We rent patrol equipment to police forces, car parks and event sites, and want a wheeled outdoor security robot for the rental fleet.
Hirers treat equipment roughly, and our depots do the repairs with ordinary tools.

1. Volume is 100 robots a year. We aim to pay no more than €20,000 each, including their share of tooling.
2. It must pass an 800 mm gate. It may be at most 1.1 m long, 1.4 m high with the cameras at any angle, and 100 kg.
3. It patrols at 1.4 m/s on level ground, turns round in narrow lanes, crosses 10 mm sills, and climbs and holds on 10 degree ramps, wet or dry.
4. One charge lasts 6 hours at a mean draw of 250 W. It charges from our 36 V chargers.
5. It works outdoors from -20 to 60 °C, protected to IP54.
6. It carries a zoom camera and a thermal imager at least 1 m above the ground. They must follow a person round and round without stopping to unwind, at 50 degrees a second, and look from 25 degrees below the horizon to 80 above. They must hold their aim when the power is cut.
7. If it touches a person while creeping forwards or backwards, it must stop before it pushes with more than 100 N. An emergency stop must be in easy reach.
8. It follows the road magnets already laid at our sites, which can be read from up to 150 mm above them.
9. Guards must be able to speak through it and hear the answer.
10. One person must be able to push a dead robot away. Two people with hand tools must be able to change the battery. A puncture must never end a hire.

---

**What the ramp, the sill and the gate ask**

I size the drive at the 100 kg limit. A 10 degree ramp asks 981 N x 0.174 x 0.15 m / 2 = 12.8 N m at each of two 300 mm wheels, plus about 1.5 for rolling. I estimate the centre of mass 183 mm behind the drive axle and 435 mm up, so the drive wheels carry about 62% of the weight. A 10 mm sill then asks about 16 N m a wheel, whether the drive wheels or the casters meet it.

**Two driven wheels and two casters**

Car steering can't turn round in a narrow lane. Four driven wheels can, but they scrub and need four motors. I drive two front wheels and let two casters follow. The casters have 160 mm wheels to cross the sill. Turned sideways they reach 348 mm from the middle, so the widest case is 696 mm. The tyres are foam-filled and can't puncture.

**Fitting the drives between the tyres**

Only 224 mm lies between the two gearbox mounting faces, and a straight motor, reducer and brake would have 112 mm each. I use right-angle 30:1 gear motors that lie lengthwise, rated at 21 N m and 100 rpm, with 45 N m peak. That gives 1.57 m/s. The spring brake holds 0.64 x 30 = 19 N m, and its hand release is reached from behind the tyre.

The reducer carries torque only. Each wheel runs on a 20 mm axle in two 6204 bearings with centres 32 mm apart, and the wheel overhangs the outer one by 28 mm. A 900 N jolt loads the outer bearing with 900 x 60 / 32 = 1.7 kN, against a static rating of about 6.5 kN. The axle is quenched and tempered 42CrMo4.

**A steel frame under a dry tub**

A load-bearing sheet body would save weight, but one dented by a hirer would lose its alignment. I weld a frame of 30 x 30 x 2 mm steel tube, and pressed-in sleeves keep the bolts from crushing it. An aluminium tub on top keeps the electrics dry. The 36 V, 50 Ah pack stands 20 mm behind the axle line, where its 15.5 kg helps the tyres grip.

**Touching people gently**

The front bar slides 25 mm on two hardened rods in ball bushes. Each spring has a rate of 70,000 x 1.4⁴ / (8 x 18.6³ x 9) = 0.58 N/mm. The pair starts to yield at 31 N and reaches 60 N at full travel. Two switches, held closed at rest, take away forward drive.

Braking is limited to 21 N m a wheel, or 280 N. At my estimated 90 kg the casters would lift at about 28 N m. At 100 kg the robot slows at 2.8 m/s² on level ground, but at only 1.1 down a 10 degree ramp, where stopping from 0.3 m/s would take about 45 mm. It therefore creeps at 0.2 m/s at most, and needs 0.2² / (2 x 1.1) = 18 mm on the ramp, plus 3 mm if the switches and drivers react in 15 ms. On level ground the sum is 10 mm. Higher speed is allowed only while four ultrasonic sensors see 1.5 m free. A switching edge guards the tail, which backs at no more than 0.1 m/s. The computer bars reverse once its inertial sensor shows the tail more than 3 degrees downhill, and the robot turns to go down nose first. If it touches someone on the way up a ramp, it can't back off: it stands, and its springs press with 60 N at most.

**A head that never unwinds**

End stops on the pan axis would lose a person who walks round the robot, so supply and data pass through a slip ring. A direct drive would need a brake to hold its aim. A worm with 50 wheel teeth behind a 2:1 belt needs none, provided friction exceeds about 0.08 at its 4.8 degree lead angle. Pan and tilt have one such drive each, built from the same parts.

About 13 kg turns at a mean radius near 0.14 m, or 0.25 kg m². Reaching 60 degrees a second in 0.2 s takes 1.3 N m, and the axis is rated at 6 N m. The two 6007 pan bearings are only 23 mm apart. A 3 g side jolt puts 383 x 188 / 23 = 3.1 kN on the upper one, against about 10 kN static.

Tilt runs from 30 degrees down to 90 up, at 30 degrees a second and 8 N m rated. Both housings sit on one hollow shaft in 6905 bearings, and their cables pass through it, with slack loops for the tilt. At 8 N m I estimate 930 MPa on a bronze tooth, close to the 1,000 or so that this pairing takes. The cameras' weight asks far less, but the drive's 14 N m peak would give 930 x ∛(14 / 8) = 1,120 MPa, so the motor current must be capped to keep the torque below 10 N m.

**Processes for a hundred a year**

An injection mould for a body 0.9 m long would weigh heavily on the price at this volume. The two body shells are vacuum formed from ASA, which asks for leaning sides and rounded edges. Tub, tower and cap are laser-cut aluminium, bent and welded, with no tooling of their own. Pedestal and T-shaped head body are sand cast in A356, the pedestal with 1.5 degrees of draft, and only their seats, mouths and holes are machined. Die casting would need costly dies. Axles, hubs and bearing housings are turned.

**Keeping water out and wires whole**

Foam seals lie between tub, lower shell, upper shell and tower. Motor leads pass the tub floor through glands. A fan blows filtered air into the tower, and it leaves through a second filtered vent. Head cables climb inside the tower. Two stop buttons in series, on the tower's back and front, release the contactor, so the wheel brakes fall in.

The magnet reader sits 101 mm above the ground, on an aluminium bar that doesn't screen it. A horn loudspeaker and two microphones serve the guards.

**Building it and opening it again**

Frame, axle units and wheels come first, then tub, bumper, pack and electronics, lower shell, tower frame and covers. The head is built aside, plugged in and bolted down with four M8 screws. The camera housings follow, and hatch and tower door are shut last.

A rear hatch opens on fuses and plugs, and a tower door on computer and filters. For the pack, the tower's leads are unplugged and four M8 bolts come out from below. Upper shell, tower and head then lift off as one, four M5 screws free the battery clamp, and the pack comes out by its handle.

**Check against the brief**

The laser scanner, the lifting handles, the pack's cooling and the bumper's remedy for ramps asked for below are not yet in the model that follows, and its release must wait for them.

- Price: not costed; parts and tooling have to be priced against the €20,000. Vacuum forming, untooled sheet, sand casting and one worm drive design for both head axes serve it.
- Gate: met, 696 mm of 800 with the casters sideways.
- Length: met, 997 mm of 1,100.
- Height: met, 1,252 mm of 1,400 at the worst tilt, where the long sunshield's visor stands highest.
- Mass: to be tested. The budget is 80 kg, but my estimate is nearer 90. Scanner and handles come on top, and must keep it under 100.
- Speed: met, 1.57 m/s against 1.4.
- Turning round: met in lanes 1.6 m wide. The robot turns on the spot, and its tail swings about 0.75 m from the middle of the drive axle. The buyer has yet to name the narrowest lane.
- Sills: met on torque, 16 N m against 21. The drive wheels need a friction of about 0.39 at the edge, which is to be tested in the wet.
- Ramps: torque and brake are met. Grip on wet ground is to be tested, since climbing needs a friction of about 0.43, and holding with the casters swung forward needs 0.50.
- Running time: met at room temperature, 1,800 Wh / 250 W = 7.2 h. A pack aged below 83% falls short and must be replaced. At -20 °C it is to be tested.
- Charger: shown only for the nominal 36 V. I need the chargers' end voltage, current and plug from the buyer, to match them to the pack and its 20 A contacts. Lithium iron phosphate cells must not be charged below 0 °C, so the pack has a 100 W heating film that the charger feeds first. From -20 to 5 °C it takes about 15.5 kg x 1,000 J/kg K x 25 K / 100 W = 3,900 s, or 1.1 h before losses. Charging in frost is to be tested.
- Temperature: open. In 60 °C air the enclosed pack gets hotter than the 60 °C at which such cells usually cut out, so its cooling has to be worked out. Frost and IP54: to be tested.
- Cameras: met on height (1,030 mm for the imager's lens at full downward tilt), endless pan, 60 degrees a second, and -30 to 90 degrees. Holding aim without power is to be tested, because grease and vibration lower the worm's friction.
- Contact, forwards: to be tested on level ground, missed down a 10 degree ramp. From 0.2 m/s I calculate 10 mm and 21 mm of the 25, and at most 60 N from the springs, but only if switches and drivers react in 15 ms. On the ramp an upright leg meets the nose, 33 mm behind the bar's face and 150 mm above its top, after 33 - 150 x 0.176 = 7 mm. The bar must move up or forward, or the robot creep slower there.
- Contact, backwards: force to be tested on level ground and at 3 degrees, where reverse ends. There, at a friction of 0.50, the robot slows at 1.2 m/s² and needs 0.1² / (2 x 1.2) = 4 mm, plus 1.5 mm for the reaction, of the 10 that the edge gives. Down a 10 degree ramp the casters bear most of the weight: at a friction of 0.6, stopping from 0.1 m/s would take about 25 mm, and at 0.50 the robot wouldn't stop at all. That is why backing down ramps is barred. The bar rests on an inertial sensor that isn't safety-rated, and wet grip in the turn to go down nose first is to be tested.
- Safety at speed: missed, since fast travel relies on ultrasonic sensors that are not safety-rated. This is the main weak spot. A safety-rated outdoor laser scanner must take over from them; its place, heat limit, stopping field and price have to be worked out.
- Emergency stop: met from all sides, with buttons 730 mm up on the tower's back and front. From the front the tower is in the way of the back one; the front one sits about 330 mm behind the bumper's face.
- Road magnets: met, 101 mm against 150.
- Speech: fitted; clarity outdoors to be tested.
- Dead robot: both brakes release by hand; the push force is to be tested.
- Battery change: missed for now. Hand tools are enough, but the closed body makes two people lift the head off for it. That load is top-heavy and could be dropped: the tower frame needs lifting handles, placed once its weight and balance are worked out.
- Punctures: met.
- Rough use and repair: to be tested. The bearings ask for circlip pliers, hook spanners and a press, which the depots must confirm they have.

design.py (build123d, millimetres) builds the pieces and their assembly, and ends with product, the parts list, where each made piece names the folder of its shop programs. Its other words: bodies: what moves as one, the first standing still; joins: how the copies of a body hold; joints: a tree, each at 0 in the pose drawn; stops: copies that meet at the end of a range; couples: gears, screws, belts and cables; rolls: how it runs on the floor; springs: their two ends; cables: drawn only; order: each copy with the way it comes from, and how far; show: about six seconds of the product at work; along: threaded on before the wire is fixed; yearly: how many are made in a year; spec: the ratings, loads, sizes and flows of such a product; drives: what moves each axis; tools: tool points with their payload. Part 1 of 5:

FILE: design.py
"""Police patrol robot: two driven front wheels, two casters, and a pan-tilt head with a zoom camera and a thermal imager.

The nose points to -y, the robot's left side is +x.
"""

from collections import defaultdict
from functools import cache
from math import acos, asin, cos, degrees, dist, pi, radians, sin, tan

from build123d import *


# ---- Threads, sheet and fits
PITCH = {2: 0.4, 3: 0.5, 4: 0.7, 5: 0.8, 6: 1, 8: 1.25}
CLEAR = {2: 2.4, 3: 3.4, 4: 4.5, 5: 5.5, 6: 6.6, 8: 9}
CLINCH = {4: (5.4, 7.9, 2), 5: (6.4, 8.7, 2)}  # hole, body, height
STANDOFF_HOLE = {3: 4.2, 4: 7.1}
RIVET_NUT_D, RIVET_NUT_BODY, RIVET_NUT_HOLE, RIVET_NUT_NECK = 5, 6.9, 7, 5.6
RIVET_NUT_HEAD, RIVET_NUT_HT, RIVET_NUT_L, RIVET_NUT_TL = 10, 1, 13, 5.5
SHEET, BEND_R = 2, 2
LEAD_IN = 0.5
SLIP = 0.02  # comes off a shaft that slides into its bore
PRESS = 0.02  # comes off a bore that a pin is pressed into
TIGHT = 0.008  # goes on a journal that a bearing is pressed onto: k5, m5
GLAND_HOLE = 16.2
GASKET_T, GASKET_SET, FOAM_T, FOAM_SET = 1, 0.85, 3, 2  # rubber and foam, free and squeezed
BONDED_SEALS, BONDED_SEAL_T = {4: (4.5, 7), 5: (5.7, 10), 8: (8.7, 14)}, 1
PANEL_GASKETS = {"Isolator": (22, 46), "Emergency stop button": (22, 31), "Lamp": (50, 68), "Microphone": (12, 16), "Antenna": (12, 50)}

# ---- Chassis of square tube
TUBE, TUBE_WALL = 30, 2
SLEEVE_D, SLEEVE_WALL, SLEEVE_HOLE = 12, 1.5, 11.9  # keeps a bolt from crushing the tube
SLEEVE_L = TUBE - TUBE_WALL
FRAME_Z, FRAME_FRONT, FRAME_REAR, RAIL_X = 210, -120, 600, 165
FLOOR_Z = FRAME_Z + TUBE
FLOOR_TOP = FLOOR_Z + SHEET
FRONT_TUBE_Y, REAR_TUBE_Y = FRAME_FRONT + TUBE / 2, FRAME_REAR - TUBE / 2

# ---- Drive wheels; lengths along the axle count from the gearbox's face
TYRE_D, TYRE_W, TRACK, AXLE_Y = 300, 95, 486, 10
AXLE_Z = TYRE_D / 2
GEARBOX_X, GEARBOX_PILOT, GEARBOX_PCD, GEARBOX_SHAFT, GEARBOX_FLANGE = 112, 50, 70, 14, 8  # servo flange 60
MOTOR_OFFSET, MOTOR_REACH, RELEASE_L = 62, 205, 90
DRIVE_PLATE_T, DRIVE_PLATE_W, DRIVE_PLATE_LAP = 8, 130, 24  # lapped on the rail's inner wall
HOUSING_D, HOUSING_NOSE_D, HOUSING_PCD, HOUSING_L = 86, 60, 74, 118
HOUSING_STEP = RAIL_X - TUBE / 2 - DRIVE_PLATE_T - GEARBOX_X
AXLE_BEARING, AXLE_BEARINGS_AT, AXLE_SEAL = (20, 47, 14), (64, 96), (25, 40, 7)  # 6204
AXLE_COLLAR = AXLE_BEARINGS_AT[1] + AXLE_BEARING[2]
AXLE_START, AXLE_THREAD_AT, AXLE_END = 30, 54, 157
COUPLING_D, COUPLING_AT, COUPLING_L = 30, 5, 48
COUPLING_KEY, COUPLING_KEY_AT, HUB_KEY, HUB_KEY_AT = (5, 20), 42, (6, 18), 132  # DIN 6885
WHEEL_AT = TRACK / 2 - GEARBOX_X
HUB_D, HUB_T, HUB_PILOT, HUB_L = 82, 8, 40, 25
HUB_AT = WHEEL_AT - SHEET - HUB_T
HUB_CAP_D, HUB_CAP_L, HUB_CAP_GRIP = 46, 24, 10
WHEEL_BOLT_PCD, RIM_BOLT_PCD = 66, 97
RIM_SECTION = [(HUB_PILOT / 2 + 0.1, 1), (59, 1), (62.5, 39), (74.5, 40)]  # middle of the sheet; rim 5 x 3.00: bead seats 127 at 5 degrees, 76 between flanges 11 high

# ---- Casters
CASTER_X, CASTER_Y, CASTER_H, CASTER_TRAIL, CASTER_D, CASTER_W = 228, 452, 200, 40, 160, 50
CASTER_PLATE, CASTER_HOLES = (85, 100, 4), (60, 80)
CASTER_RACE, CASTER_CROWN, CASTER_CROWN_D, CASTER_LEG, CASTER_GUARD = 23, 36, 96, 4, (-47, -76)
PAD_T, PAD_L, PAD_OUT = FRAME_Z - CASTER_H, 110, 270

# ---- Bumper, rear bar and guide sensor
BAR_DEPTH, BAR_H, BAR_WALL, BAR_KNEE, BAR_WING, BAR_SWEEP = 30, 35, 1.5, 166, 131, 23
BUMPER_Y, BUMPER_Z, REAR_BAR_Y, REAR_BAR_Z = -239, 176, 708, 160
BAR_SCREW_X, BAR_SCREW_PITCH, BAR_ACCESS_D = 84, 16, 10
ARM_T, ARM_L, ARM_HEAD, ROD_Z = 16, 56, 26, 194
ROD_D, ROD_STOP_D, ROD_STUD, BUMPER_TRAVEL = 12, 16, 12, 25
ROD_CHROME = 0.01
ROD_TRACK = ROD_D - SLIP / 2 - 2 * ROD_CHROME  # as ground; with its chrome it is 12 g6, for the ball bushes
BLOCK_W, BLOCK_L, BLOCK_H, BLOCK_BOLTS, BLOCK_FRONT = 56, 80, 30, 38, 3
BUSH_D, BUSH_L = 21, 30  # ball bushes LM12UU: a push on a wing's tip cannot cock them
ARM_Y = BUMPER_Y + BAR_DEPTH / 2
SPRING_L = FRAME_FRONT - ARM_Y - ARM_L
SPRING_D, SPRING_WIRE, SPRING_COILS, SPRING_FREE = 20, 1.4, 9, 75
STOP_DISC_D, STOP_DISC_T = 44, 3
SWITCH_HOLES, SWITCH_T, SWITCH_BACK = 9.5, 6.4, 8  # microswitch V4: it works 8.4 from its holes, and bottoms at 7.9
BRACKET_T, BRACKET_W, BRACKET_BOLTS = 8, 60, 22
EDGE_H, EDGE_DEPTH, EDGE_SHORT = 25, 20, 20  # switching edge on the rear bar
GUIDE_BAR, GUIDE_Z, GUIDE_POST_D, GUIDE_SENSOR_HOLES = (360, 30, 8), 101, 14, 280

# ---- Body; its sizes count along and square to the sloping deck
DECK_Z, DECK_SLOPE = 473, 3
DECK = Pos(0, 0, DECK_Z) * Rot(DECK_SLOPE, 0, 0)
SHELL_WALL, SHELL_EDGE_R = 3, 8
DECK_HALF, CREASE_HALF, CREASE_DROP, SIDE_LEAN = 176, 272, 18, 8.5
NOSE_Y, NOSE_DROP, NOSE_BOW, NOSE_LEAN, APRON_LEAN = -227, 117, 1800, 35, 3
TAIL_Y, TAIL_BOW, TAIL_LEAN, TAIL_BEVEL = 678, 900, 11, 32
LEDGE_DROP, RAMP_TOP_Y, RAMP_FOOT_Y, RAMP_R, SEAM_GAP = 77, -156, -192, 12, 0.5
APRON_HALF, APRON_DROP, APRON_CORNER_DROP = 117, 203, 164
ARCH_FOOT_Y, ARCH_TOP_Y, ARCH_DROP, SKIRT_TAIL_DROP = -168, -102, 98, 152
SKIRT_OPENING = [(155, -100), (155, 190), (243, 390), (243, 572)]  # battery, clamp and tray pass it
SEAL_T, SEAL_W, SEAL_FRONT, SEAL_SQUEEZE = 5, 12, -135, 1.5
STRIP_T, STRIP_W, STRIP_SQUEEZE = 10, 7, 1.8  # foam that is squeezed across its width
LIMITER_BORE, LIMITER_D, LIMITER_FLANGE_D, LIMITER_FLANGE_T = 5.3, 8, 14, 1.5  # the sleeves of the shells' screws
SHELL_HOLE, LIMITER_HOLE = 10, 8.2  # where a shell has room to grow in the sun, and where it is located
SONAR_X, SONAR_DROP, SONAR_HOLE, SONAR_D = (-200, -65, 65, 200), 146, 22, 33
TUB_FRONT, TUB_REAR, TUB_NARROW, TUB_WIDE = -159, 611, 184, 273  # middle of the sheet
TUB_KNEES = [(TUB_NARROW, 165), (249, 300), (TUB_WIDE, 385)]
TUB_LOW_FRONT, TUB_LOW_REAR = 215, 197
TUB_FRONT_LIP, TUB_RETURN = 16, 30
TUB_RIM_W, TUB_LUG, TUB_SCREW_IN, TUB_SEAL_W, TUB_SEAL_T, TUB_SEAL_SET = 14, 22, 17, 8, 6, 4
TUB_DROP = LEDGE_DROP + SHELL_WALL + TUB_SEAL_SET + SHEET  # of the walls' upper edge
SKIRT_SCREW_Y, SKIRT_SCREW_X = (-65, 35, 135, 260, 415, 545), (-140, 0, 140)  # along the sides and the rear
TUB_REAR_LOW, REAR_PANEL_Z = FRAME_Z + 2, 299
HATCH, HATCH_OPENING, HATCH_SCREWS = (294, 124), (250, 84), (136, 52)
ISOLATOR_X, CHARGER_X, CHARGER_HOLES, PANEL_HOLE = -190, 190, 64, 22.3
FLOOR_GLANDS, FRONT_GLAND_Z = [(0, -139), (116, 386), (84, 386), (-116, 386), (-84, 386), (-30, 386)], 325
GROUND_SCREW, DRAIN_AT = (30, 385), (0, 266)
HORN_X, HORN_Y, HORN_H, HORN_PIVOT, HORN_FEET, HORN_LEAD = 110, 545, 97, 33, 76, (-18, 18)
HORN_FOOT = (66, HORN_FEET + 20, 28)
HORN_BODY_D, HORN_MOUTH_D, HORN_BACK, HORN_L = 90, 125, 32, 128

# ---- Tower and cap: octagons given as front y, front half width, half width, rear half width, rear y
HEAD_Y, CAP_TOP, CAP_H = 266, 868, 105
TOWER_FOOT_Z, TOWER_TOP_Z = 485, CAP_TOP - CAP_H + 1
TOWER_FOOT, TOWER_TOP, CAP_PLAN = (108, 73, 170, 98, 424), (104, 90, 215, 118, 428), (94, 114, 254, 158, 438)
TOWER_SEAM_Y, CAP_SEAM_Y = 215, 125  # apex of the 45 degree seams
VENT_AT, VENT_Z, VENT_L, VENT_W, VENT_PITCH, VENTS = 64, 712, 88, 3.5, 7.5, 10
FAN_HOLES, FAN_SIZE, FAN_T, FAN_STANDOFF = 82.5, 92, 15, 6
FILTER, FILTER_T = (104, FAN_HOLES), 5
LAMP_Z, LAMP_D, LAMP_HOLE, MIC_Y, MIC_Z, MIC_D = 817, 68, 50.5, 268, 818, 15
STOP_BUTTON_Z, ANTENNA_AT = 730, (-165, 375)
DOOR, DOOR_OPENING, DOOR_SCREWS, DOOR_Z = (182, 196), (150, 164), (166, 180), 605
POST, POST_WALL, POST_AT, FOOT_BAR, FOOT_BOLT_X = 25, 1.5, 85, (290, 40, 8), 134
HEAD_PLATE, HEAD_PLATE_T, HEAD_HOLE = 200, 8, 172
DECK_RAIL_X, DECK_RAIL_FROM, DECK_RAIL_TO, DECK_OPENING = POST_AT + POST, -60, 595, (206, 216)
TOWER_SCREW_Y, TOWER_GASKET_W = (225, 310), 18
DECK_SCREW_Y = (*TOWER_SCREW_Y, HORN_Y - HORN_FEET / 2, HORN_Y + HORN_FEET / 2)
CROSS_RAIL_L, CROSS_RAIL_Y = 2 * DECK_RAIL_X - POST, [HEAD_Y + s * (DECK_OPENING[1] + TOWER_GASKET_W) / 2 for s in (-1, 1)]  # under the tower's gasket
POST_Z = FLOOR_TOP + FOOT_BAR[2]
POST_L = CAP_TOP - SHEET - HEAD_PLATE_T - POST_Z
CROSS_TUBE_Y = (HEAD_Y - POST_AT, HEAD_Y + POST_AT)

# ---- Electrics: length, width, height and place of each unit
BATTERY, BATTERY_Y, CLAMP_W, CLAMP_FOOT, CLAMP_SCREWS = (250, 230, 165), 30, 190, 21, (280, 140)
BATTERY_SOCKET, BATTERY_SOCKET_AT, BATTERY_HANDLE = (36, 26, 22), (50, 40), (130, 20, 36)
MAT_T, MAT_SET = 6, 4  # the clamp squeezes the foam under the pack
TRAY, TRAY_Y, TRAY_MOUNTS, MOUNT_H = (480, 160), 482, (456, 120), 15
TRAY_TOP = FLOOR_TOP + MOUNT_H + SHEET
EAR, EAR_T = 12, 2
DRIVER, CONVERTER, CONTACTOR, FUSE_BOX = (76, 112, 34), (64, 100, 30), (54, 40, 50), (44, 44, 28)
COMPUTER, ROUTER, CHARGING_DIODE, BRAKE_CHOPPER = (150, 96, 52), (64, 90, 26), (50, 60, 22), (60, 90, 30)
TRAY_UNITS = [("Servo driver", DRIVER, 178, 0, 0), ("Servo driver", DRIVER, -178, 0, 0), ("Converter", CONVERTER, 98, 0, 0),  # x, y, turn
              ("Contactor", CONTACTOR, -100, -36, 0), ("Fuse box", FUSE_BOX, -100, 35, 0)]
FLOOR_UNITS = [("Charging diode", CHARGING_DIODE, 195, 350, 0), ("Brake chopper", BRAKE_CHOPPER, -190, 335, 0)]  # the floor is their heat sink
RACK, RACK_Z, RACK_WINDOW = (180, 184), 610, (40, 90, 42)
RACK_UNITS = [("Computer", COMPUTER, 0, -25, 0), ("Radio router", ROUTER, 0, 70, 90)]
BOARD_T, STANDOFF_H = 1.6, 12
CONTROLLER, CONTROLLER_HOLES, CONTROLLER_X = (120, 110), (110, 100), -8
HEAD_BOARD, HEAD_BOARD_HOLES, HEAD_BOARD_BORE = (110, 90), (100, 80), 16

# ---- Head; heights count from the pedestal's gasket on the cap
HEAD_Z = CAP_TOP + GASKET_SET
HEAD = Pos(0, HEAD_Y, HEAD_Z)
FOOT_D, FOOT_T, FOOT_SEAT_D, PEDESTAL_D, PEDESTAL_H = 266, 11, 224, 212, 84
CAST_WALL, CAST_DRAFT = 5, 1.5
PEDESTAL_ROOF, BOSS_D, BOSS_Z, PILLAR_D, PILLARS = 7, 76, 30, 16, (80, 124)
PAN_BEARING, PAN_BEARINGS_AT, PAN_SEAL = (35, 62, 14), (34, 57), (42, 62, 7)  # 6007
WAVE_BORE, WAVE_D, WAVE_T, WAVE_SET = 52.3, 61.6, 0.7, 2.8  # wave washer, 5.5 high when free: it preloads both pan bearings
PAN_COLLAR = PAN_BEARINGS_AT[1] + PAN_BEARING[2]
TURNTABLE_Z, TURNTABLE_D, TURNTABLE_RIM, TURNTABLE_H = PEDESTAL_H + 1, 230, 6, 16
TURNTABLE_FLOOR, SPINDLE_FLANGE_D, SPINDLE_FLANGE_T, SPINDLE_PCD, SPINDLE_END, SPINDLE_BORE = 8, 68, 6, 56, -15, 16
NECK_D, BARREL_D, BARREL_L, TILT_Z = 190, 196, 200, 229
GROOVE_FROM, GROOVE_L, GROOVE_W, GROOVE_DEPTH, GROOVE_ANGLE = 42, 66, 12, 5, 30
MOUTH_D, MOUTH_L, MOUTH_PCD, COVER_RIM, COVER_WEB = 166, 15, 180, 4, 7
ORING_CORD, ORING_ROOM = 2, (2.6, 1.6)
NECK_L = TILT_Z - TURNTABLE_Z - TURNTABLE_H
BARREL_HALF = BARREL_L / 2 - COVER_RIM
TILT_BEARING, TILT_SEAL, TILT_BOSS_D, TILT_BOSS_L, TILT_BORE = (25, 42, 9), (25, 35, 7), 54, 18, 12  # 6905
TILT_SHOULDER = BARREL_L / 2 - TILT_BOSS_L - 0.1  # the covers leave the bearings room to grow
TILT, TILT_DOWN, TILT_UP, OVERRUN = 13, -30, 90, 3
FLANGE_D, FLANGE_AT, FLANGE_T, FLANGE_PILOT, FLANGE_PILOT_L, FLANGE_SCREWS = 70, 101, 9, 36, 6, (48, 24)
CASE_PAD, STUB_D, STUB_CLIP = (14, 40), 22, (21, 27, 1.2)
STUB_CLIP_AT = FLANGE_AT + FLANGE_T + CASE_PAD[0]  # each housing lies between a shoulder and a circlip
SHAFT_HALF = STUB_CLIP_AT + 4
HEAD_KEY, SHAFT_WINDOW, SHAFT_WINDOW_X, STOP_PIN, STOP_PIN_X, STOP_R, BUFFER = (6, 12), (10, 40), 20, (8, 40), 76, 39, (10, 24)
SENSOR = (10, 10, 11)  # Hall switch
SHELF_Z, SHELF_T, SLIP_RING_PCD, HOME_R = -19, 3, 35, 28

# ---- Worm drive, the same for pan and tilt; heights count from its seat
MODULE, WHEEL_TEETH, WORM_D, PRESSURE_ANGLE, BACKLASH = 1.5, 50, 18, 20, 0.12
LEAD_ANGLE = degrees(asin(MODULE / WORM_D))
WORM_LEAD = pi * MODULE / cos(radians(LEAD_ANGLE))
WHEEL_D, WHEEL_W, WHEEL_BORE = MODULE * WHEEL_TEETH / cos(radians(LEAD_ANGLE)), 14, 30
CENTRES, WORM_Z, WORM_L = (WHEEL_D + WORM_D) / 2, 24, 26
WORM_BEARING, WORM_SHIM = (8, 22, 7), (16, 22, 0.2)  # 608; the shim is picked to leave 0.02 of end float at most
WORM_BLOCK, WORM_SLOT, WORM_BLOCK_BASE, WORM_BLOCK_SCREWS = (30, 66, 39), 48, 11, [(-7, -18), (8, -18), (0, 18)]
MOTOR_PLATE_T, MOTOR_PLATE_SCREWS, STEPPER, STEPPER_L, STEPPER_HOLES, STEPPER_PILOT = 3, 21, 42, 66, 31, 22  # NEMA 17
BELT_PITCH, BELT_W, PULLEY_TEETH, PULLEY_L, PULLEY_AT = 2, 6, (40, 20), 16, 38.5
BELT_CENTRES = 48.58  # GT2 belt of 158
BELT_FITTING, BELT_TAKE_UP = 5, 1  # the motor slides in to let the belt over a flange, and out to tension it
GEAR_PLATE_T, SETTING_HOLE = 6, 6  # the play of M5 in this hole sets the backlash, and centres the slip ring

# ---- Camera housings: x across, y up and z along the line of sight, from the tilt axis
CASE_WALL, FRONT_T, BACK_T, PANE_T, PANE_LAP = 3, 8, 5, 3, 5
LONG_W, LONG_H, LONG_FRONT, LONG_BACK, LONG_PANE = 100, 134, 106, -115, (80, 110)
ROUND_D, ROUND_FLAT, ROUND_FRONT, ROUND_BACK, ROUND_PANE = 128, 61, 96, -104, 58
LONG_X, ROUND_X = FLANGE_AT + FLANGE_T + LONG_W / 2, -(FLANGE_AT + FLANGE_T + ROUND_FLAT)
LONG_PORTS, ROUND_PORTS, RIB_W, RIB_H = (80, 70), (96, 64), 12, 5
SLED_Y, SLED_W, SLED_L, SLED_FOOT, SLED_SCREWS, CAMERA_SCREWS = -47, 60, 175, 28, (30, 17), (30, 110, 150)
LENS_SEAL, HEATER_D, HEATER_T = (38, 52, 6), 46, 0.3
SHIELD_T, SHIELD_SCREWS, BREATHER_Y = 1.5, (-55, 55), 25
LONG_SHIELD = dict(half=54, r=36, outer=-28, inner=47, front=110, back=-145, visor=25, visor_from=36)
ROUND_SHIELD = dict(half=72, r=58, outer=-30, inner=44, front=113, back=-112, visor=14, visor_from=-28)
WIPER_AT, WIPER_PARK, WIPER_SWEEP, WIPER_L, WIPER_LIFT, BLADE = (-29, -38), 104, 82, 72, 7, (22, 70)
BLADE_PRESS = 0.4

UP = (Align.CENTER, Align.CENTER, Align.MIN)
DOWN = (Align.CENTER, Align.CENTER, Align.MAX)


# ======== Sketches and features that many pieces share

def outline(*points):
    """A closed face through (x, y), or (x, y, radius) for a rounded corner."""
    corners = []
    for before, point, after in zip(points[-1:] + points[:-1], points, points[1:] + points[:1]):
        p = Vector(*point[:2])
        if len(point) > 2 and point[2]:
            a, b = (Vector(*before[:2]) - p).normalized(), (Vector(*after[:2]) - p).normalized()
            half = acos(a.dot(b)) / 2
            reach = point[2] / tan(half)
            corners.append((p + a * reach, p + (a + b).normalized() * (point[2] / sin(half) - point[2]), p + b * reach))
        else:
            corners.append((p,))
    edges = [Edge.make_three_point_arc(*c) for c in corners if len(c) == 3]
    edges += [Edge.make_line(a[-1], b[0]) for a, b in zip(corners, corners[1:] + corners[:1]) if (a[-1] - b[0]).length > 1e-6]
    face = Face(Wire(edges))
    return face if face.normal_at().Z > 0 else -face


def half_section(*points):
    """The section of a round piece through (r, z), or (r, z, chamfer) for a broken corner."""
    path = []
    for before, point, after in zip(points[-1:] + points[:-1], points, points[1:] + points[:1]):
        p = Vector(*point[:2])
        path += [tuple(p + (Vector(*q[:2]) - p).normalized() * point[2])[:2] for q in (before, after)] if len(point) > 2 else [point]
    return Plane.XZ * outline(*path)


def beside(points, d):
    """The line that runs d to the left of a line through points."""
    lefts = [Vector(a[1] - b[1], b[0] - a[0]).normalized() for a, b in zip(points, points[1:])]
    return [tuple(Vector(*p) + (m + n) * (d / (1 + m.dot(n))))[:2] for p, m, n in zip(points, lefts[:1] + lefts, lefts + lefts[-1:])]


def bent(points, t=SHEET, r=BEND_R):
    """The section of sheet t thick whose middle runs through points, with the inner radius r at each bend."""
    turns = [(b[0] - a[0]) * (c[1] - b[1]) > (b[1] - a[1]) * (c[0] - b[0]) for a, b, c in zip(points, points[1:], points[2:])]
    sides = [[(*p, radius) for p, radius in zip(beside(points, s * t / 2), [0, *(r if left == (s > 0) else r + t for left in turns), 0])] for s in (1, -1)]
    return outline(*sides[0], *sides[1][::-1])


def mirrored(half):
    """Points on the +x side, and back along the -x side."""
    return [*half, *((-p[0], *p[1:]) for p in half[::-1])]


def grid(w, h, x=0, y=0):
    return [(x + i * w / 2, y + j * h / 2) for i in (1, -1) for j in (1, -1)]


def ring(pcd, count, start=0):
    return [(pcd / 2 * cos(radians(start + 360 * k / count)), pcd / 2 * sin(radians(start + 360 * k / count))) for k in range(count)]


def face_at(origin, out, x=None):
    return Plane(origin, x_dir=x, z_dir=out)


def top(z):
    return Plane.XY.offset(z)


def under(z):
    return face_at((0, 0, z), (0, 0, -1), (1, 0, 0))


def drill(plane, points, d, depth):
    with Locations(*[plane.location * Pos(*p) for p in points]):
        Cylinder(d / 2, depth, align=DOWN, mode=Mode.SUBTRACT)


def tap(plane, points, m, depth, pitches=3):
    """Blind threads; the core drill goes so many pitches deeper and ends in its point."""
    r, deep = round(m - PITCH[m], 1) / 2, depth + pitches * PITCH[m]
    hole = Solid.revolve(half_section((0, 0), (m / 2, 0), (m / 2, -depth), (r, -depth), (r, -deep), (0, -deep - r / tan(radians(59)))), 360, Axis.Z)
    add([plane.location * Pos(*p) * hole for p in points], mode=Mode.SUBTRACT)


def countersink(plane, points, m, depth):
    """For ISO 10642 heads."""
    with Locations(*[plane.location * Pos(*p) for p in points]):
        CounterSinkHole(CLEAR[m] / 2, 1.12 * m, depth, 90)


def key_depth(width):
    return width / 2 + 0.5


def key_seat(d, z, key):
    """A keyway on the +x side of a shaft along z."""
    width, length = key
    plane, tight = face_at((d / 2 - key_depth(width), 0, z), (1, 0, 0), (0, 0, 1)), width - 0.02  # P9
    extrude(plane * rounded(length - 0.02, tight, tight / 2), width, mode=Mode.SUBTRACT)


def key_top(d, width):
    return d / 2 + width - key_depth(width)


def keyway(d, width):
    """A broached keyway on the +x side of a bore along z."""
    Box(key_top(d, width) + 0.3, width, 400, align=(Align.MIN, Align.CENTER, Align.CENTER), mode=Mode.SUBTRACT)


def box_corners(w, h, x=0, y=0):
    return [(x + w / 2, y - h / 2), (x + w / 2, y + h / 2), (x - w / 2, y + h / 2), (x - w / 2, y - h / 2)]


def rounded(w, h, r, x=0, y=0):
    return outline(*[(*p, r) for p in box_corners(w, h, x, y)])


def tube_section(w, h, wall):
    return rounded(w, h, wall + 0.5) - rounded(w - 2 * wall, h - 2 * wall, 0.5)


def sleeve(bore, d, length, z=0, edge=0.3):
    return half_section((bore / 2, z, edge), (d / 2, z, edge), (d / 2, z + length, edge), (bore / 2, z + length, edge))


def ears(size):
    """Where the two screws of an electric unit stand."""
    return [(0, s * (size[1] + EAR) / 2) for s in (1, -1)]


# ======== Chassis

def sleeve_holes(plane, points):
    """A sleeve goes in through the near wall and stands on the far one, which the screw clamps against it."""
    drill(plane, points, SLEEVE_HOLE, SLEEVE_L)
    drill(plane, points, SLEEVE_D - 2 * SLEEVE_WALL, TUBE)


def make_chassis_rail():
    with BuildPart() as rail:
        extrude(tube_section(TUBE, TUBE, TUBE_WALL), FRAME_REAR - FRAME_FRONT)
        sleeve_holes(face_at((0, TUBE / 2, TUBE / 2), (0, 1, 0)), [(0, 0)])  # guide post
    return rail.part


def cross_tube(sleeve_side, holes):
    with BuildPart() as tube:
        extrude(Plane.YZ * tube_section(TUBE, TUBE, TUBE_WALL), RAIL_X - TUBE / 2, both=True)
        sleeve_holes(sleeve_side, [(s * x, 0) for x in holes for s in (1, -1)])
    return tube.part


FRONT_BOLTS, REAR_BOLTS = [[BAR_SCREW_X + s * pitch / 2 for s in (1, -1)] for pitch in (BLOCK_BOLTS, BRACKET_BOLTS)]


def make_front_tube():
    return cross_tube(under(-TUBE / 2), FRONT_BOLTS)


def make_cross_tube():
    return cross_tube(top(TUBE / 2), [FOOT_BOLT_X])


def make_rear_tube():
    return cross_tube(under(-TUBE / 2), REAR_BOLTS)


def make_bolt_sleeve():
    with BuildPart() as tube:
        Cylinder(SLEEVE_D / 2, SLEEVE_L, align=UP)
        Hole(SLEEVE_D / 2 - SLEEVE_WALL)
    return tube.part


GEARBOX_SCREWS = ring(GEARBOX_PCD, 4, 45)


def make_drive_plate():
    high, low = FRAME_Z - AXLE_Z, -HOUSING_D / 2 - 5
    with BuildPart() as plate:
        extrude(outline(*mirrored([(-low, low, 30), (DRIVE_PLATE_W / 2, high), (DRIVE_PLATE_W / 2, high + DRIVE_PLATE_LAP, 5)])), DRIVE_PLATE_T)
        drill(top(DRIVE_PLATE_T), [(0, 0)], HOUSING_NOSE_D, DRIVE_PLATE_T)
        drill(top(DRIVE_PLATE_T), ring(HOUSING_PCD, 4), CLEAR[6], DRIVE_PLATE_T)
        drill(top(DRIVE_PLATE_T), GEARBOX_SCREWS, CLEAR[5], DRIVE_PLATE_T)
    return plate.part


def make_caster_pad():
    inner, outer = RAIL_X - TUBE / 2 + 6 - CASTER_X, PAD_OUT - CASTER_X
    with BuildPart() as pad:
        extrude(rounded(outer - inner, PAD_L, 8, (outer + inner) / 2), PAD_T)
        drill(top(PAD_T), grid(*CASTER_HOLES), CLEAR[8], PAD_T)
    return pad.part


# ======== Drive

def make_axle_housing():
    bore, clip = AXLE_BEARING[1] / 2, AXLE_BEARINGS_AT[0]
    nose = (HOUSING_NOSE_D - 0.15) / 2  # it still enters after the plate is welded
    with BuildPart() as housing:
        revolve(half_section((GEARBOX_PILOT / 2, 0, LEAD_IN), (HOUSING_D / 2, 0, 1), (HOUSING_D / 2, HOUSING_STEP, 1), (nose, HOUSING_STEP), (nose, HOUSING_L, 1),
                             (AXLE_SEAL[1] / 2, HOUSING_L, LEAD_IN), (AXLE_SEAL[1] / 2, AXLE_COLLAR), (bore, AXLE_COLLAR),
                             (bore, clip), (24.75, clip), (24.75, clip - 1.85), (bore, clip - 1.85),  # DIN 472 groove
                             (bore, clip - 6), (GEARBOX_PILOT / 2, clip - 10)), Axis.Z)
        drill(top(HOUSING_STEP), GEARBOX_SCREWS, CLEAR[5], HOUSING_STEP)
        tap(top(HOUSING_STEP), ring(HOUSING_PCD, 4), 6, 14)
    return housing.part


def make_axle():
    stub, seat, track = (GEARBOX_SHAFT - SLIP) / 2, AXLE_BEARING[0] / 2, AXLE_SEAL[0] / 2
    relief, nut = AXLE_BEARINGS_AT[0] + 0.5, HUB_AT + HUB_L
    with BuildPart() as axle:
        revolve(half_section((0, AXLE_START), (stub, AXLE_START, LEAD_IN), (stub, AXLE_THREAD_AT), (seat, AXLE_THREAD_AT, 1),  # M20 x 1
                             (seat, relief - 2), (seat - 0.8, relief - 2), (seat - 0.8, relief), (seat + TIGHT / 2, relief),
                             (seat + TIGHT / 2, AXLE_COLLAR), (track, AXLE_COLLAR, 0.8), (track, HUB_AT, LEAD_IN), (seat - SLIP / 2, HUB_AT),
                             (seat - SLIP / 2, nut - 2, LEAD_IN), (6.8, nut - 2), (6.8, nut + 1), (8, nut + 1), (8, AXLE_END, 1), (0, AXLE_END)), Axis.Z)  # M16 x 1.5
        key_seat(GEARBOX_SHAFT, COUPLING_KEY_AT, COUPLING_KEY)
        key_seat(AXLE_BEARING[0], HUB_KEY_AT, HUB_KEY)
    return axle.part


def spacer(bearing, places):
    with BuildPart() as tube:
        revolve(sleeve(bearing[0] + 0.2, bearing[0] + 7, places[1] - places[0] - bearing[2]), Axis.Z)
    return tube.part


def make_axle_spacer():
    return spacer(AXLE_BEARING, AXLE_BEARINGS_AT)


def make_coupling_sleeve():
    with BuildPart() as coupling:
        revolve(sleeve(GEARBOX_SHAFT, COUPLING_D, COUPLING_L, edge=LEAD_IN), Axis.Z)
        keyway(GEARBOX_SHAFT, COUPLING_KEY[0])
    return coupling.part


def make_hub():
    bore = AXLE_BEARING[0] / 2
    with BuildPart() as hub:
        revolve(half_section((bore, 0, LEAD_IN), (HUB_D / 2, 0, LEAD_IN), (HUB_D / 2, HUB_T, LEAD_IN), (HUB_PILOT / 2, HUB_T), (HUB_PILOT / 2, HUB_L, 1), (bore, HUB_L, LEAD_IN)), Axis.Z)
        keyway(AXLE_BEARING[0], HUB_KEY[0])
        drill(top(HUB_T), ring(WHEEL_BOLT_PCD, 4), 8, HUB_T)
    return hub.part


def make_hub_cap():
    grip, room = (HUB_PILOT - 0.08) / 2, HUB_PILOT / 2 - 2
    with BuildPart() as cap:
        revolve(half_section((grip, 0, LEAD_IN), (HUB_CAP_D / 2, 0, 0.3), (HUB_CAP_D / 2, HUB_CAP_L, 1.5), (0, HUB_CAP_L), (0, HUB_CAP_L - 2),
                             (room, HUB_CAP_L - 2), (room, HUB_CAP_GRIP), (grip, HUB_CAP_GRIP)), Axis.Z)
    return cap.part


def make_rim_half():
    with BuildPart() as rim:
        revolve(Plane.XZ * bent(RIM_SECTION, r=3), Axis.Z)
        drill(top(SHEET), ring(WHEEL_BOLT_PCD, 4), CLEAR[8], SHEET)
        drill(top(SHEET), ring(RIM_BOLT_PCD, 4), CLEAR[6], SHEET)
    return rim.part


# ======== Bumper, rear bar, guide sensor

def make_bar_middle():
    """Along x; its wings sweep back toward +y."""
    with BuildPart() as bar:
        extrude(Plane.YZ * tube_section(BAR_DEPTH, BAR_H, BAR_WALL), BAR_KNEE + 10, both=True)
        for s in (1, -1):
            split(bisect_by=face_at((s * BAR_KNEE, 0, 0), (s * cos(radians(BAR_SWEEP / 2)), sin(radians(BAR_SWEEP / 2)), 0)), keep=Keep.BOTTOM)
        holes = grid(2 * BAR_SCREW_X, BAR_SCREW_PITCH)
        drill(Plane.XZ.offset(BAR_DEPTH / 2), holes, BAR_ACCESS_D, BAR_WALL)
        drill(Plane.XZ.offset(BAR_DEPTH / 2), holes, CLEAR[5], BAR_DEPTH)
    return bar.part


def make_bar_wing():
    with BuildPart() as wing:
        extrude(Plane.YZ.offset(-10) * tube_section(BAR_DEPTH, BAR_H, BAR_WALL), BAR_WING + 10)
        split(bisect_by=face_at((0, 0, 0), (cos(radians(BAR_SWEEP / 2)), -sin(radians(BAR_SWEEP / 2)), 0)))
    return wing.part


def make_bumper_arm():
    """Drawn on its side: x runs back from the bar, y up."""
    foot, rise, head = 15, ROD_Z - BUMPER_Z, ARM_HEAD / 2
    with BuildPart() as arm:
        extrude(outline((0, -foot), (20, -foot, 10), (ARM_L - 10, rise - head, 8), (ARM_L, rise - head, 2), (ARM_L, rise + head, 2), (ARM_L - 18, rise + head, 12), (8, foot, 8), (0, foot)), ARM_T / 2, both=True)
        tap(face_at((0, 0, 0), (-1, 0, 0), (0, 1, 0)), [(s * BAR_SCREW_PITCH / 2, 0) for s in (1, -1)], 5, 12)
        tap(face_at((ARM_L, rise, 0), (1, 0, 0)), [(0, 0)], 8, ROD_STUD + 2)
    return arm.part


def make_bumper_rod():
    stop, slide, end = SPRING_L - BUMPER_TRAVEL, ROD_TRACK / 2, SPRING_L + BLOCK_L
    with BuildPart() as rod:
        revolve(half_section((0, -ROD_STUD), (4, -ROD_STUD, 0.8), (4, -2.5), (3.1, -2.5), (3.1, 0), (ROD_STOP_D / 2, 0, LEAD_IN), (ROD_STOP_D / 2, stop, LEAD_IN),
                             (slide, stop), (slide, end, LEAD_IN), (0, end)), Axis.Z)
        tap(top(end), [(0, 0)], 6, 12)
        drill(face_at((ROD_STOP_D / 2, 0, stop / 2), (1, 0, 0)), [(0, 0)], 4.5, ROD_STOP_D)  # for a tommy bar
    return rod.part


def make_bumper_block():
    """The rod runs along y through the origin, the front face lies at y = 0."""
    high = FRAME_Z - ROD_Z
    with BuildPart() as block:
        extrude(top(high - BLOCK_H) * rounded(BLOCK_W, BLOCK_L, 3, 0, BLOCK_L / 2), BLOCK_H)
        drill(Plane.XZ, [(0, 0)], ROD_D + 1, BLOCK_L)
        drill(Plane.XZ.offset(-BLOCK_FRONT), [(0, 0)], BUSH_D, BLOCK_L)
        chamfer(block.faces().sort_by(Axis.Y)[-1].inner_wires()[0].edges(), LEAD_IN)
        tap(top(high), [(s * BLOCK_BOLTS / 2, TUBE / 2) for s in (1, -1)], 6, 15)
        tap(top(high), [(s * SWITCH_HOLES / 2, BLOCK_L - SWITCH_BACK) for s in (1, -1)], 2, 4.4, pitches=2)  # they stop short of the bushes' seat
    return block.part


def make_bumper_spring():
    with BuildPart() as spring:
        Cylinder(SPRING_D / 2, SPRING_L, align=UP)
        Hole(SPRING_D / 2 - SPRING_WIRE)
    return spring.part


def make_stop_disc():
    with BuildPart() as disc:
        Cylinder(STOP_DISC_D / 2, STOP_DISC_T, align=UP)
        Hole(CLEAR[6] / 2)
    return disc.part


def make_rear_bracket():
    back, low, t = REAR_BAR_Y - BAR_DEPTH / 2 - REAR_TUBE_Y, REAR_BAR_Z - FRAME_Z, BRACKET_T
    with BuildPart() as bracket:
        extrude(Plane.YZ * bent([(-TUBE / 2, -t / 2), (back - t / 2, -t / 2), (back - t / 2, low - BAR_H / 2)], t, 1.5 * t), BRACKET_W / 2, both=True)
        drill(top(0), [(s * BRACKET_BOLTS / 2, 0) for s in (1, -1)], 6, t)
        drill(Plane.XZ.offset(t - back), [(0, low + s * BAR_SCREW_PITCH / 2) for s in (1, -1)], 5, t)
    return bracket.part


def make_guide_post():
    length = FRAME_Z - GUIDE_Z
    with BuildPart() as post:
        revolve(half_section((0, 0), (GUIDE_POST_D / 2, 0, LEAD_IN), (GUIDE_POST_D / 2, length, LEAD_IN), (0, length)), Axis.Z)
        for end in (under(0), top(length)):
            tap(end, [(0, 0)], 6, 15)
    return post.part


def make_guide_bar():
    length, width, t = GUIDE_BAR
    with BuildPart() as bar:
        extrude(rounded(length, width, 3), -t)
        drill(top(0), [(s * RAIL_X, 0) for s in (1, -1)], CLEAR[6], t)
        drill(top(0), [(s * GUIDE_SENSOR_HOLES / 2, 0) for s in (1, -1)], 4, t)
    return bar.part


# ======== Tub and what it carries

def make_tub_floor():
    edge = beside([(0, TUB_FRONT), (TUB_NARROW, TUB_FRONT), *TUB_KNEES, (TUB_WIDE, TUB_REAR), (0, TUB_REAR)], SHEET / 2)[1:-1]
    radii = [0, BEND_R + SHEET, BEND_R, BEND_R, BEND_R]
    bolts = [(x, y) for row, y in ((FRONT_BOLTS, FRONT_TUBE_Y), (REAR_BOLTS, REAR_TUBE_Y)) for x in row]
    with BuildPart() as floor:
        extrude(outline(*mirrored([(*p, r) for p, r in zip(edge, radii)])), SHEET)
        drill(top(SHEET), mirrored([*bolts, (RAIL_X, FRONT_TUBE_Y)]), CLEAR[6], SHEET)
        drill(top(SHEET), grid(2 * FOOT_BOLT_X, 2 * POST_AT, 0, HEAD_Y), CLEAR[8], SHEET)
        drill(top(SHEET), grid(*CLAMP_SCREWS, 0, BATTERY_Y), CLINCH[5][0], SHEET)
        drill(top(SHEET), [*grid(*TRAY_MOUNTS, 0, TRAY_Y), *unit_screws(FLOOR_UNITS), GROUND_SCREW], CLINCH[4][0], SHEET)
        drill(top(SHEET), FLOOR_GLANDS, GLAND_HOLE, SHEET)
        drill(top(SHEET), [DRAIN_AT], 12.2, SHEET)
    return floor.part


def unit_screws(units):
    return [tuple((Pos(x, y) * Rot(0, 0, turn) * Pos(*ear)).position)[:2] for _, size, x, y, turn in units for ear in ears(size)]


def tub_top(y):
    return DECK_Z + y * tan(radians(DECK_SLOPE)) - TUB_DROP / cos(radians(DECK_SLOPE))


TUB_LIP_Y = TUB_FRONT - SHEET / 2 + TUB_FRONT_LIP


@cache
def make_tub_left_wall():
    with BuildPart() as wall:
        extrude(bent([(TUB_NARROW, TUB_FRONT - SHEET / 2), *TUB_KNEES, (TUB_WIDE, TUB_REAR), (TUB_WIDE - TUB_RETURN, TUB_REAR)]), DECK_Z)
        split(bisect_by=face_at((0, TUB_FRONT, TUB_LOW_FRONT), (0, TUB_LOW_FRONT - TUB_LOW_REAR, TUB_REAR - TUB_FRONT)))
        split(bisect_by=Plane(DECK).offset(-TUB_DROP), keep=Keep.BOTTOM)
        split(bisect_by=face_at((0, TUB_LIP_Y, tub_top(TUB_LIP_Y)), (0, 1, -1)))  # clears the skirt's ramp
    return wall.part


def make_tub_right_wall():
    with BuildPart() as wall:
        add(make_tub_left_wall())
        mirror(about=Plane.YZ, mode=Mode.REPLACE)
    return wall.part


def make_tub_front_wall():
    """Its lip leans back under the skirt's ramp, and meets the rim."""
    y, high = TUB_FRONT - SHEET / 2, tub_top(TUB_LIP_Y)
    with BuildPart() as wall:
        extrude(Plane.YZ * bent(beside([(y, TUB_LOW_FRONT), (y, high - TUB_FRONT_LIP), (TUB_LIP_Y, high)], -SHEET / 2)), TUB_NARROW - SHEET / 2, both=True)
        drill(Plane.XZ.offset(SHEET / 2 - TUB_FRONT), [(0, FRONT_GLAND_Z)], GLAND_HOLE, SHEET)
    return wall.part


def tub_edge(inset=0):
    """The left half of the tub's upper edge, square to the deck."""
    middle = [(0, TUB_LIP_Y), (TUB_NARROW, TUB_LIP_Y), *TUB_KNEES, (TUB_WIDE, TUB_REAR), (0, TUB_REAR)]
    return [(x, (y - TUB_DROP * sin(radians(DECK_SLOPE))) / cos(radians(DECK_SLOPE))) for x, y in beside(middle, inset - SHEET / 2)[1:-1]]


def tub_lugs():
    """Place and turn of the lug for each of the skirt's screws."""
    line = tub_edge(TUB_SCREW_IN)
    sides = [(a[0] + (b[0] - a[0]) * (y - a[1]) / (b[1] - a[1]), y, degrees(asin((a[0] - b[0]) / dist(a, b)))) for y in SKIRT_SCREW_Y for a, b in zip(line, line[1:]) if a[1] < y < b[1]]
    return [*((s * x, y, s * turn) for x, y, turn in sides for s in (1, -1)), *((x, line[-1][1], 0) for x in SKIRT_SCREW_X)]


SKIRT_SCREWS = [lug[:2] for lug in tub_lugs()]


def tub_ring(width, t, hole):
    with BuildPart() as frame:
        with BuildSketch():
            add(outline(*[(*p, BEND_R) for p in mirrored(tub_edge())]))
            add(outline(*[(*p, BEND_R) for p in mirrored(tub_edge(width))]), mode=Mode.SUBTRACT)
            add([Pos(x, y) * Rot(0, 0, turn) * rounded(TUB_LUG, TUB_LUG, 1.5) for x, y, turn in tub_lugs()])
        extrude(amount=t)
        drill(top(t), SKIRT_SCREWS, hole, t)
    return frame.part


def make_tub_rim():
    return tub_ring(TUB_RIM_W, SHEET, CLINCH[5][0])


def make_tub_seal():
    """Soft closed-cell EPDM all round the rim; the skirt's ledge squeezes it by a third."""
    return tub_ring(TUB_SEAL_W, TUB_SEAL_T, LIMITER_HOLE)


HATCH_HOLES = [*grid(2 * HATCH_SCREWS[0], 2 * HATCH_SCREWS[1]), *grid(2 * HATCH_SCREWS[0] / 3, 2 * HATCH_SCREWS[1]), *mirrored([(HATCH_SCREWS[0], 0)])]


def make_tub_rear_wall():
    """Drawn as seen from behind, about the middle of the hatch."""
    high = tub_top(TUB_REAR - SHEET / 2)
    with BuildPart() as wall:
        extrude(outline(*box_corners(2 * (TUB_WIDE - TUB_RETURN), high - TUB_REAR_LOW, 0, (high + TUB_REAR_LOW) / 2 - REAR_PANEL_Z)), -SHEET)
        extrude(rounded(*HATCH_OPENING, 10), -SHEET, mode=Mode.SUBTRACT)
        drill(top(0), HATCH_HOLES, CLINCH[4][0], SHEET)
        drill(top(0), [(-ISOLATOR_X, 0), (-CHARGER_X, 0)], PANEL_HOLE, SHEET)
        drill(top(0), [(s * CHARGER_HOLES / 2 - CHARGER_X, 0) for s in (1, -1)], CLINCH[4][0], SHEET)
    return wall.part


def access_panel(shape, t, holes):
    with BuildPart() as panel:
        extrude(shape, t)
        drill(top(t), holes, CLEAR[4], t)
    return panel.part


def make_hatch():
    return access_panel(rounded(*HATCH, 10), SHEET, HATCH_HOLES)


def make_hatch_gasket():
    return access_panel(rounded(*HATCH, 10) - rounded(*HATCH_OPENING, 10), GASKET_T, HATCH_HOLES)


def make_battery_mat():
    with BuildPart() as mat:
        extrude(rounded(BATTERY[0] - 10, BATTERY[1] - 10, 10) - rounded(BATTERY[0] - 90, BATTERY[1] - 90, 10), MAT_T)
    return mat.part


def make_battery_clamp():
    x, y, z = BATTERY[0] / 2 + SHEET / 2 + 0.5, BATTERY[1] / 2 + SHEET / 2 + 0.5, MAT_SET + BATTERY[2] + SHEET / 2
    with BuildPart() as clamp:
        extrude(Plane.XZ * bent(mirrored([(x + CLAMP_FOOT, SHEET / 2), (x, SHEET / 2), (x, z)])), CLAMP_W / 2, both=True)
        extrude(Plane.YZ * bent(mirrored([(y, z - 25), (y, z)])), 30, both=True)  # tongues over the pack's ends
        extrude(top(z) * rounded(BATTERY[0] - 70, CLAMP_W - 60, 15), SHEET, both=True, mode=Mode.SUBTRACT)
        drill(top(SHEET), grid(*CLAMP_SCREWS), CLEAR[5], SHEET)
    return clamp.part


def make_electronics_tray():
    y = TRAY[1] / 2
    with BuildPart() as tray:
        extrude(Plane.YZ * bent(mirrored([(y, -SHEET - 11), (y, -SHEET / 2)])), TRAY[0] / 2, both=True)
        drill(top(0), grid(*TRAY_MOUNTS), CLEAR[4], SHEET)
        drill(top(0), unit_screws(TRAY_UNITS), CLINCH[4][0], SHEET)
        drill(top(0), grid(*CONTROLLER_HOLES, CONTROLLER_X), STANDOFF_HOLE[3], SHEET)
    return tray.part


def board(size, holes, bore=0):
    with BuildPart() as laminate:
        extrude(rounded(*size, 3), BOARD_T)
        drill(top(BOARD_T), grid(*holes), 3.2, BOARD_T)
        if bore:
            Hole(bore / 2)
    return laminate.part


def make_controller_board():
    return board(CONTROLLER, CONTROLLER_HOLES)


# ======== Body shells, drawn square to the deck

FORM_DEPTH = 260
NOSE_AXIS = Pos(0, NOSE_Y, -NOSE_DROP) * Rot(-NOSE_LEAN, 0, 0) * Pos(0, NOSE_BOW, 0)
APRON_AXIS = Pos(0, NOSE_Y, -NOSE_DROP) * Rot(-APRON_LEAN, 0, 0) * Pos(0, NOSE_BOW * cos(radians(NOSE_LEAN)), 0)
TAIL_AXIS = Pos(0, TAIL_Y, -LEDGE_DROP) * Rot(TAIL_LEAN, 0, 0) * Pos(0, -TAIL_BOW, 0)
SEAM = [(-400, -NOSE_DROP), (RAMP_FOOT_Y, -NOSE_DROP), (RAMP_TOP_Y, -LEDGE_DROP), (800, -LEDGE_DROP)]


def side_x(drop):
    return CREASE_HALF + (drop - CREASE_DROP) * tan(radians(SIDE_LEAN))


def body_section(inset):
    half = [(side_x(FORM_DEPTH), -FORM_DEPTH), (CREASE_HALF, -CREASE_DROP), (DECK_HALF, 0)]
    return Plane.XZ * outline(*beside(mirrored(half), inset))


def below_seam(inset=0, r=0):
    start, foot, crest, end = beside(SEAM, -inset)
    return Plane.YZ * outline(start, (*foot, r and r + inset), (*crest, r and r - inset), end, (800, -FORM_DEPTH - 10), (-400, -FORM_DEPTH - 10))


def body_prism(front, bow, inset):
    """The body's section between its bowed nose and tail."""
    with BuildPart() as prism:
        extrude(body_section(inset), 800, both=True)
        for axis, r in ((front, bow), (TAIL_AXIS, TAIL_BOW)):
            with Locations(axis):
                Cylinder(r - inset, 2000, mode=Mode.INTERSECT)
    return prism.part


@cache
def upper_form(inset=0):
    """The outside of the shell, or with inset its inside, which the forming tool has."""
    bevel = TAIL_BOW - inset * 2 ** 0.5
    with BuildPart() as form:
        add(body_prism(NOSE_AXIS, NOSE_BOW, inset))
        with Locations(TAIL_AXIS * Pos(0, 0, LEDGE_DROP - TAIL_BEVEL)):
            add(Solid.make_cone(bevel + 300, bevel - 400, 700, top(-300)), mode=Mode.INTERSECT)
        fillet([e for e in form.edges() if e.center().Z > 30 - FORM_DEPTH], SHELL_EDGE_R - inset)
    return form.part


@cache
def skirt_form(inset=0):
    with BuildPart() as form:
        add(body_prism(APRON_AXIS, NOSE_BOW * cos(radians(NOSE_LEAN)), inset))
        split(bisect_by=top(-CREASE_DROP - 10), keep=Keep.BOTTOM)
        fillet([e for e in form.edges() if e.bounding_box().size.Z > 100], SHELL_EDGE_R + 3 - inset)
        extrude(below_seam(inset, RAMP_R), 400, both=True, mode=Mode.INTERSECT)
        sides = [f for f in form.faces() if f.bounding_box().min.Z < 1 - FORM_DEPTH]
        fillet([e for f in sides for e in f.edges() if e.bounding_box().min.Z > -NOSE_DROP - 10], SHELL_EDGE_R - inset)
    return form.part


def deck_opening():
    return rounded(*DECK_OPENING, 10, 0, HEAD_Y)


DECK_SCREWS = [(s * DECK_RAIL_X, y) for y in DECK_SCREW_Y for s in (1, -1)]
LOCATING_SCREWS, CROSS_RAIL_SCREWS = [p for p in DECK_SCREWS if p[1] in TOWER_SCREW_Y], [(0, y) for y in CROSS_RAIL_Y]
TOWER_SCREWS, HORN_SCREWS = LOCATING_SCREWS + CROSS_RAIL_SCREWS, [(0, s * HORN_FEET / 2) for s in (1, -1)]

def make_upper_shell():
    with BuildPart() as shell:
        add(upper_form())
        add(upper_form(SHELL_WALL), mode=Mode.SUBTRACT)
        extrude(below_seam(-SEAM_GAP), 400, both=True, mode=Mode.SUBTRACT)
        extrude(deck_opening(), -10, mode=Mode.SUBTRACT)
        drill(top(0), LOCATING_SCREWS, LIMITER_HOLE, 10)
        drill(top(0), [p for p in DECK_SCREWS + CROSS_RAIL_SCREWS if p not in LOCATING_SCREWS], SHELL_HOLE, 10)
        drill(top(0), [(HORN_X + HORN_LEAD[0], HORN_Y + HORN_LEAD[1])], 10, 10)
    return shell.part


def sonar_plane(x):
    r = NOSE_BOW * cos(radians(NOSE_LEAN))
    return Plane(APRON_AXIS * Rot(0, 0, degrees(asin(x / r))) * Pos(0, -r, NOSE_DROP - SONAR_DROP) * Rot(90, 0, 0))


SKIRT_EDGE = [(ARCH_FOOT_Y, -APRON_CORNER_DROP), (ARCH_TOP_Y, -ARCH_DROP), (ARCH_TOP_Y + 10, -ARCH_DROP), (TAIL_Y - 50, -SKIRT_TAIL_DROP), (TAIL_Y + 100, -SKIRT_TAIL_DROP)]
APRON_EDGE = [(APRON_HALF, -APRON_DROP), (CREASE_HALF + 10, -APRON_CORNER_DROP), (400, -APRON_CORNER_DROP)]


def skirt_opening():
    return outline(*mirrored([(*p, 20) for p in SKIRT_OPENING]))


def make_skirt():
    low = -FORM_DEPTH - 10
    with BuildPart() as skirt:
        add(skirt_form())
        add(skirt_form(SHELL_WALL), mode=Mode.SUBTRACT)
        extrude(Plane.YZ * outline(*SKIRT_EDGE, (TAIL_Y + 100, low), (ARCH_FOOT_Y, low)), 400, both=True, mode=Mode.SUBTRACT)
        extrude(Plane.XZ * outline(*mirrored([*APRON_EDGE, (400, low)])), 400, mode=Mode.SUBTRACT)
        extrude(skirt_opening(), -LEDGE_DROP - 10, mode=Mode.SUBTRACT)
        drill(top(-LEDGE_DROP), SKIRT_SCREWS, SHELL_HOLE, 10)
        for x in SONAR_X:
            drill(sonar_plane(x).offset(1), [(0, 0)], SONAR_HOLE, 10)
    return skirt.part


def make_shell_seal():
    """Closed-cell EPDM on the skirt's ledge; the inside of the upper shell folds its edge down like a lip."""
    wall = section(upper_form(SHELL_WALL), top(SEAL_T - LEDGE_DROP), mode=Mode.PRIVATE)
    side, tail, _ = wall.bounding_box().max
    with BuildPart() as seal:
        with BuildSketch():
            add(Pos(0, 0, LEDGE_DROP - SEAL_T) * wall)
            offset(amount=SEAL_SQUEEZE)
            add(outline(*mirrored([(side - SEAL_W, SEAL_FRONT, 10), (side - SEAL_W, tail - 62, 10), (side / 2, tail - 30, 10)])), mode=Mode.SUBTRACT)
        extrude(amount=SEAL_T)
    return seal.part


# ======== Tower frame, tower and cap

def make_tower_post():
    with BuildPart() as post:
        extrude(tube_section(POST, POST, POST_WALL), POST_L)
    return post.part


def make_tower_foot_bar():
    length, width, t = FOOT_BAR
    with BuildPart() as bar:
        extrude(rounded(length, width, 5), t)
        drill(top(t), [(s * FOOT_BOLT_X, 0) for s in (1, -1)], 8, t)
        drill(top(t), [(s * POST_AT, 0) for s in (1, -1)], 10, t)  # vents the posts for welding
    return bar.part


def make_deck_rail():
    with BuildPart() as rail:
        extrude(Plane.XZ.offset(-DECK_RAIL_TO) * tube_section(POST, POST, POST_WALL), DECK_RAIL_TO - DECK_RAIL_FROM)
        drill(top(POST / 2), [(0, y) for y in DECK_SCREW_Y], RIVET_NUT_HOLE, POST_WALL)
    return rail.part


def make_rail_pad():
    """Level with the rivet nuts' heads; the shell lies on it."""
    with BuildPart() as pad:
        extrude(rounded(POST - 5, DECK_RAIL_TO - DECK_RAIL_FROM, 2, 0, (DECK_RAIL_TO + DECK_RAIL_FROM) / 2), RIVET_NUT_HT)
        drill(top(RIVET_NUT_HT), [(0, y) for y in DECK_SCREW_Y], RIVET_NUT_HEAD + 1, RIVET_NUT_HT)
    return pad.part


def make_cross_rail():
    with BuildPart() as rail:
        extrude(Plane.YZ * tube_section(POST, POST, POST_WALL), CROSS_RAIL_L / 2, both=True)
        drill(top(POST / 2), [(0, 0)], RIVET_NUT_HOLE, POST_WALL)
    return rail.part


def make_cross_rail_pad():
    with BuildPart() as pad:
        extrude(rounded(CROSS_RAIL_L, POST - 5, 2), RIVET_NUT_HT)
        Hole((RIVET_NUT_HEAD + 1) / 2)
    return pad.part


def make_rack_plate():
    """Ties the front posts together, and holds computer and router behind the tower's door."""
    with BuildPart() as plate:
        extrude(rounded(*RACK, 6), -SHEET)
        for s in (1, -1):  # air passes from the fan to the computer
            extrude(rounded(*RACK_WINDOW[:2], 8, s * RACK_WINDOW[2], RACK_UNITS[0][3]), -SHEET, mode=Mode.SUBTRACT)
        drill(top(0), unit_screws(RACK_UNITS), CLINCH[4][0], SHEET)
    return plate.part


HEAD_BOLTS = grid(2 * POST_AT, 2 * POST_AT)


def make_head_plate():
    with BuildPart() as plate:
        extrude(rounded(HEAD_PLATE, HEAD_PLATE, 6), HEAD_PLATE_T)
        Hole(HEAD_HOLE / 2)
        drill(top(HEAD_PLATE_T), HEAD_BOLTS, 8, HEAD_PLATE_T)
    return plate.part


def octagon(plan):
    """Corners from the front round the left side, with 45 degree corner faces."""
    front, front_half, half, rear_half, rear = plan
    return mirrored([(front_half, front), (half, front + half - front_half), (half, rear - half + rear_half), (rear_half, rear)])


def tower_face(k):
    """The outer face that ends at corner k, with its origin on the upper edge at the corner before."""
    low, high = [Vector(*octagon(plan)[k - 1], z) for plan, z in ((TOWER_FOOT, TOWER_FOOT_Z), (TOWER_TOP, TOWER_TOP_Z))]
    along = Vector(*octagon(TOWER_TOP)[k], TOWER_TOP_Z) - high
    return face_at(high, along.cross(high - low), along)


@cache
def tower_form():
    """The outside; at top and foot it leaves room for the sheet's square edges."""
    with BuildPart() as form:
        with Locations((0, HEAD_Y, TOWER_FOOT_Z - 30)):
            Box(600, 600, TOWER_TOP_Z - TOWER_FOOT_Z + 30 - 0.3, align=UP)
        for k in range(8):
            split(bisect_by=tower_face(k), keep=Keep.BOTTOM)
        fillet([e for e in form.edges() if abs(e.tangent_at().Z) > 0.5], BEND_R + SHEET)
        split(bisect_by=Plane(DECK).offset(FOAM_SET + SHEET + 0.06))
    return form.part


def tower_wall(mode):
    with BuildPart() as half:
        add(tower_form())
        extrude(rear_wedge(TOWER_SEAM_Y), CAP_TOP, mode=mode)
    skin = [f for f in half.faces() if 0.005 < abs(f.normal_at().Z) < 0.5]
    return Solid.thicken(Shell(skin), -SHEET)


def rear_wedge(apex):
    return outline((0, apex), (400, apex + 400), (-400, apex + 400))


def vent_plane(side):
    plane = tower_face(1 if side > 0 else 7)
    along = VENT_AT if side > 0 else dist(*octagon(TOWER_TOP)[:2]) - VENT_AT
    return Plane(plane.location * Pos(along, VENT_Z - TOWER_TOP_Z))


def make_tower_front():
    with BuildPart() as tower:
        add(tower_wall(Mode.SUBTRACT))
        for side in (1, -1):
            with BuildSketch(vent_plane(side)):
                with GridLocations(0, VENT_PITCH, 1, VENTS):
                    SlotOverall(VENT_L, VENT_W)
            extrude(amount=2 * SHEET, both=True, mode=Mode.SUBTRACT)
        drill(vent_plane(-1), grid(FAN_HOLES, FAN_HOLES), STANDOFF_HOLE[4], 2 * SHEET)
        drill(FRONT_STOP_PLANE, [(0, 0)], PANEL_HOLE, 2 * SHEET)
    return tower.part
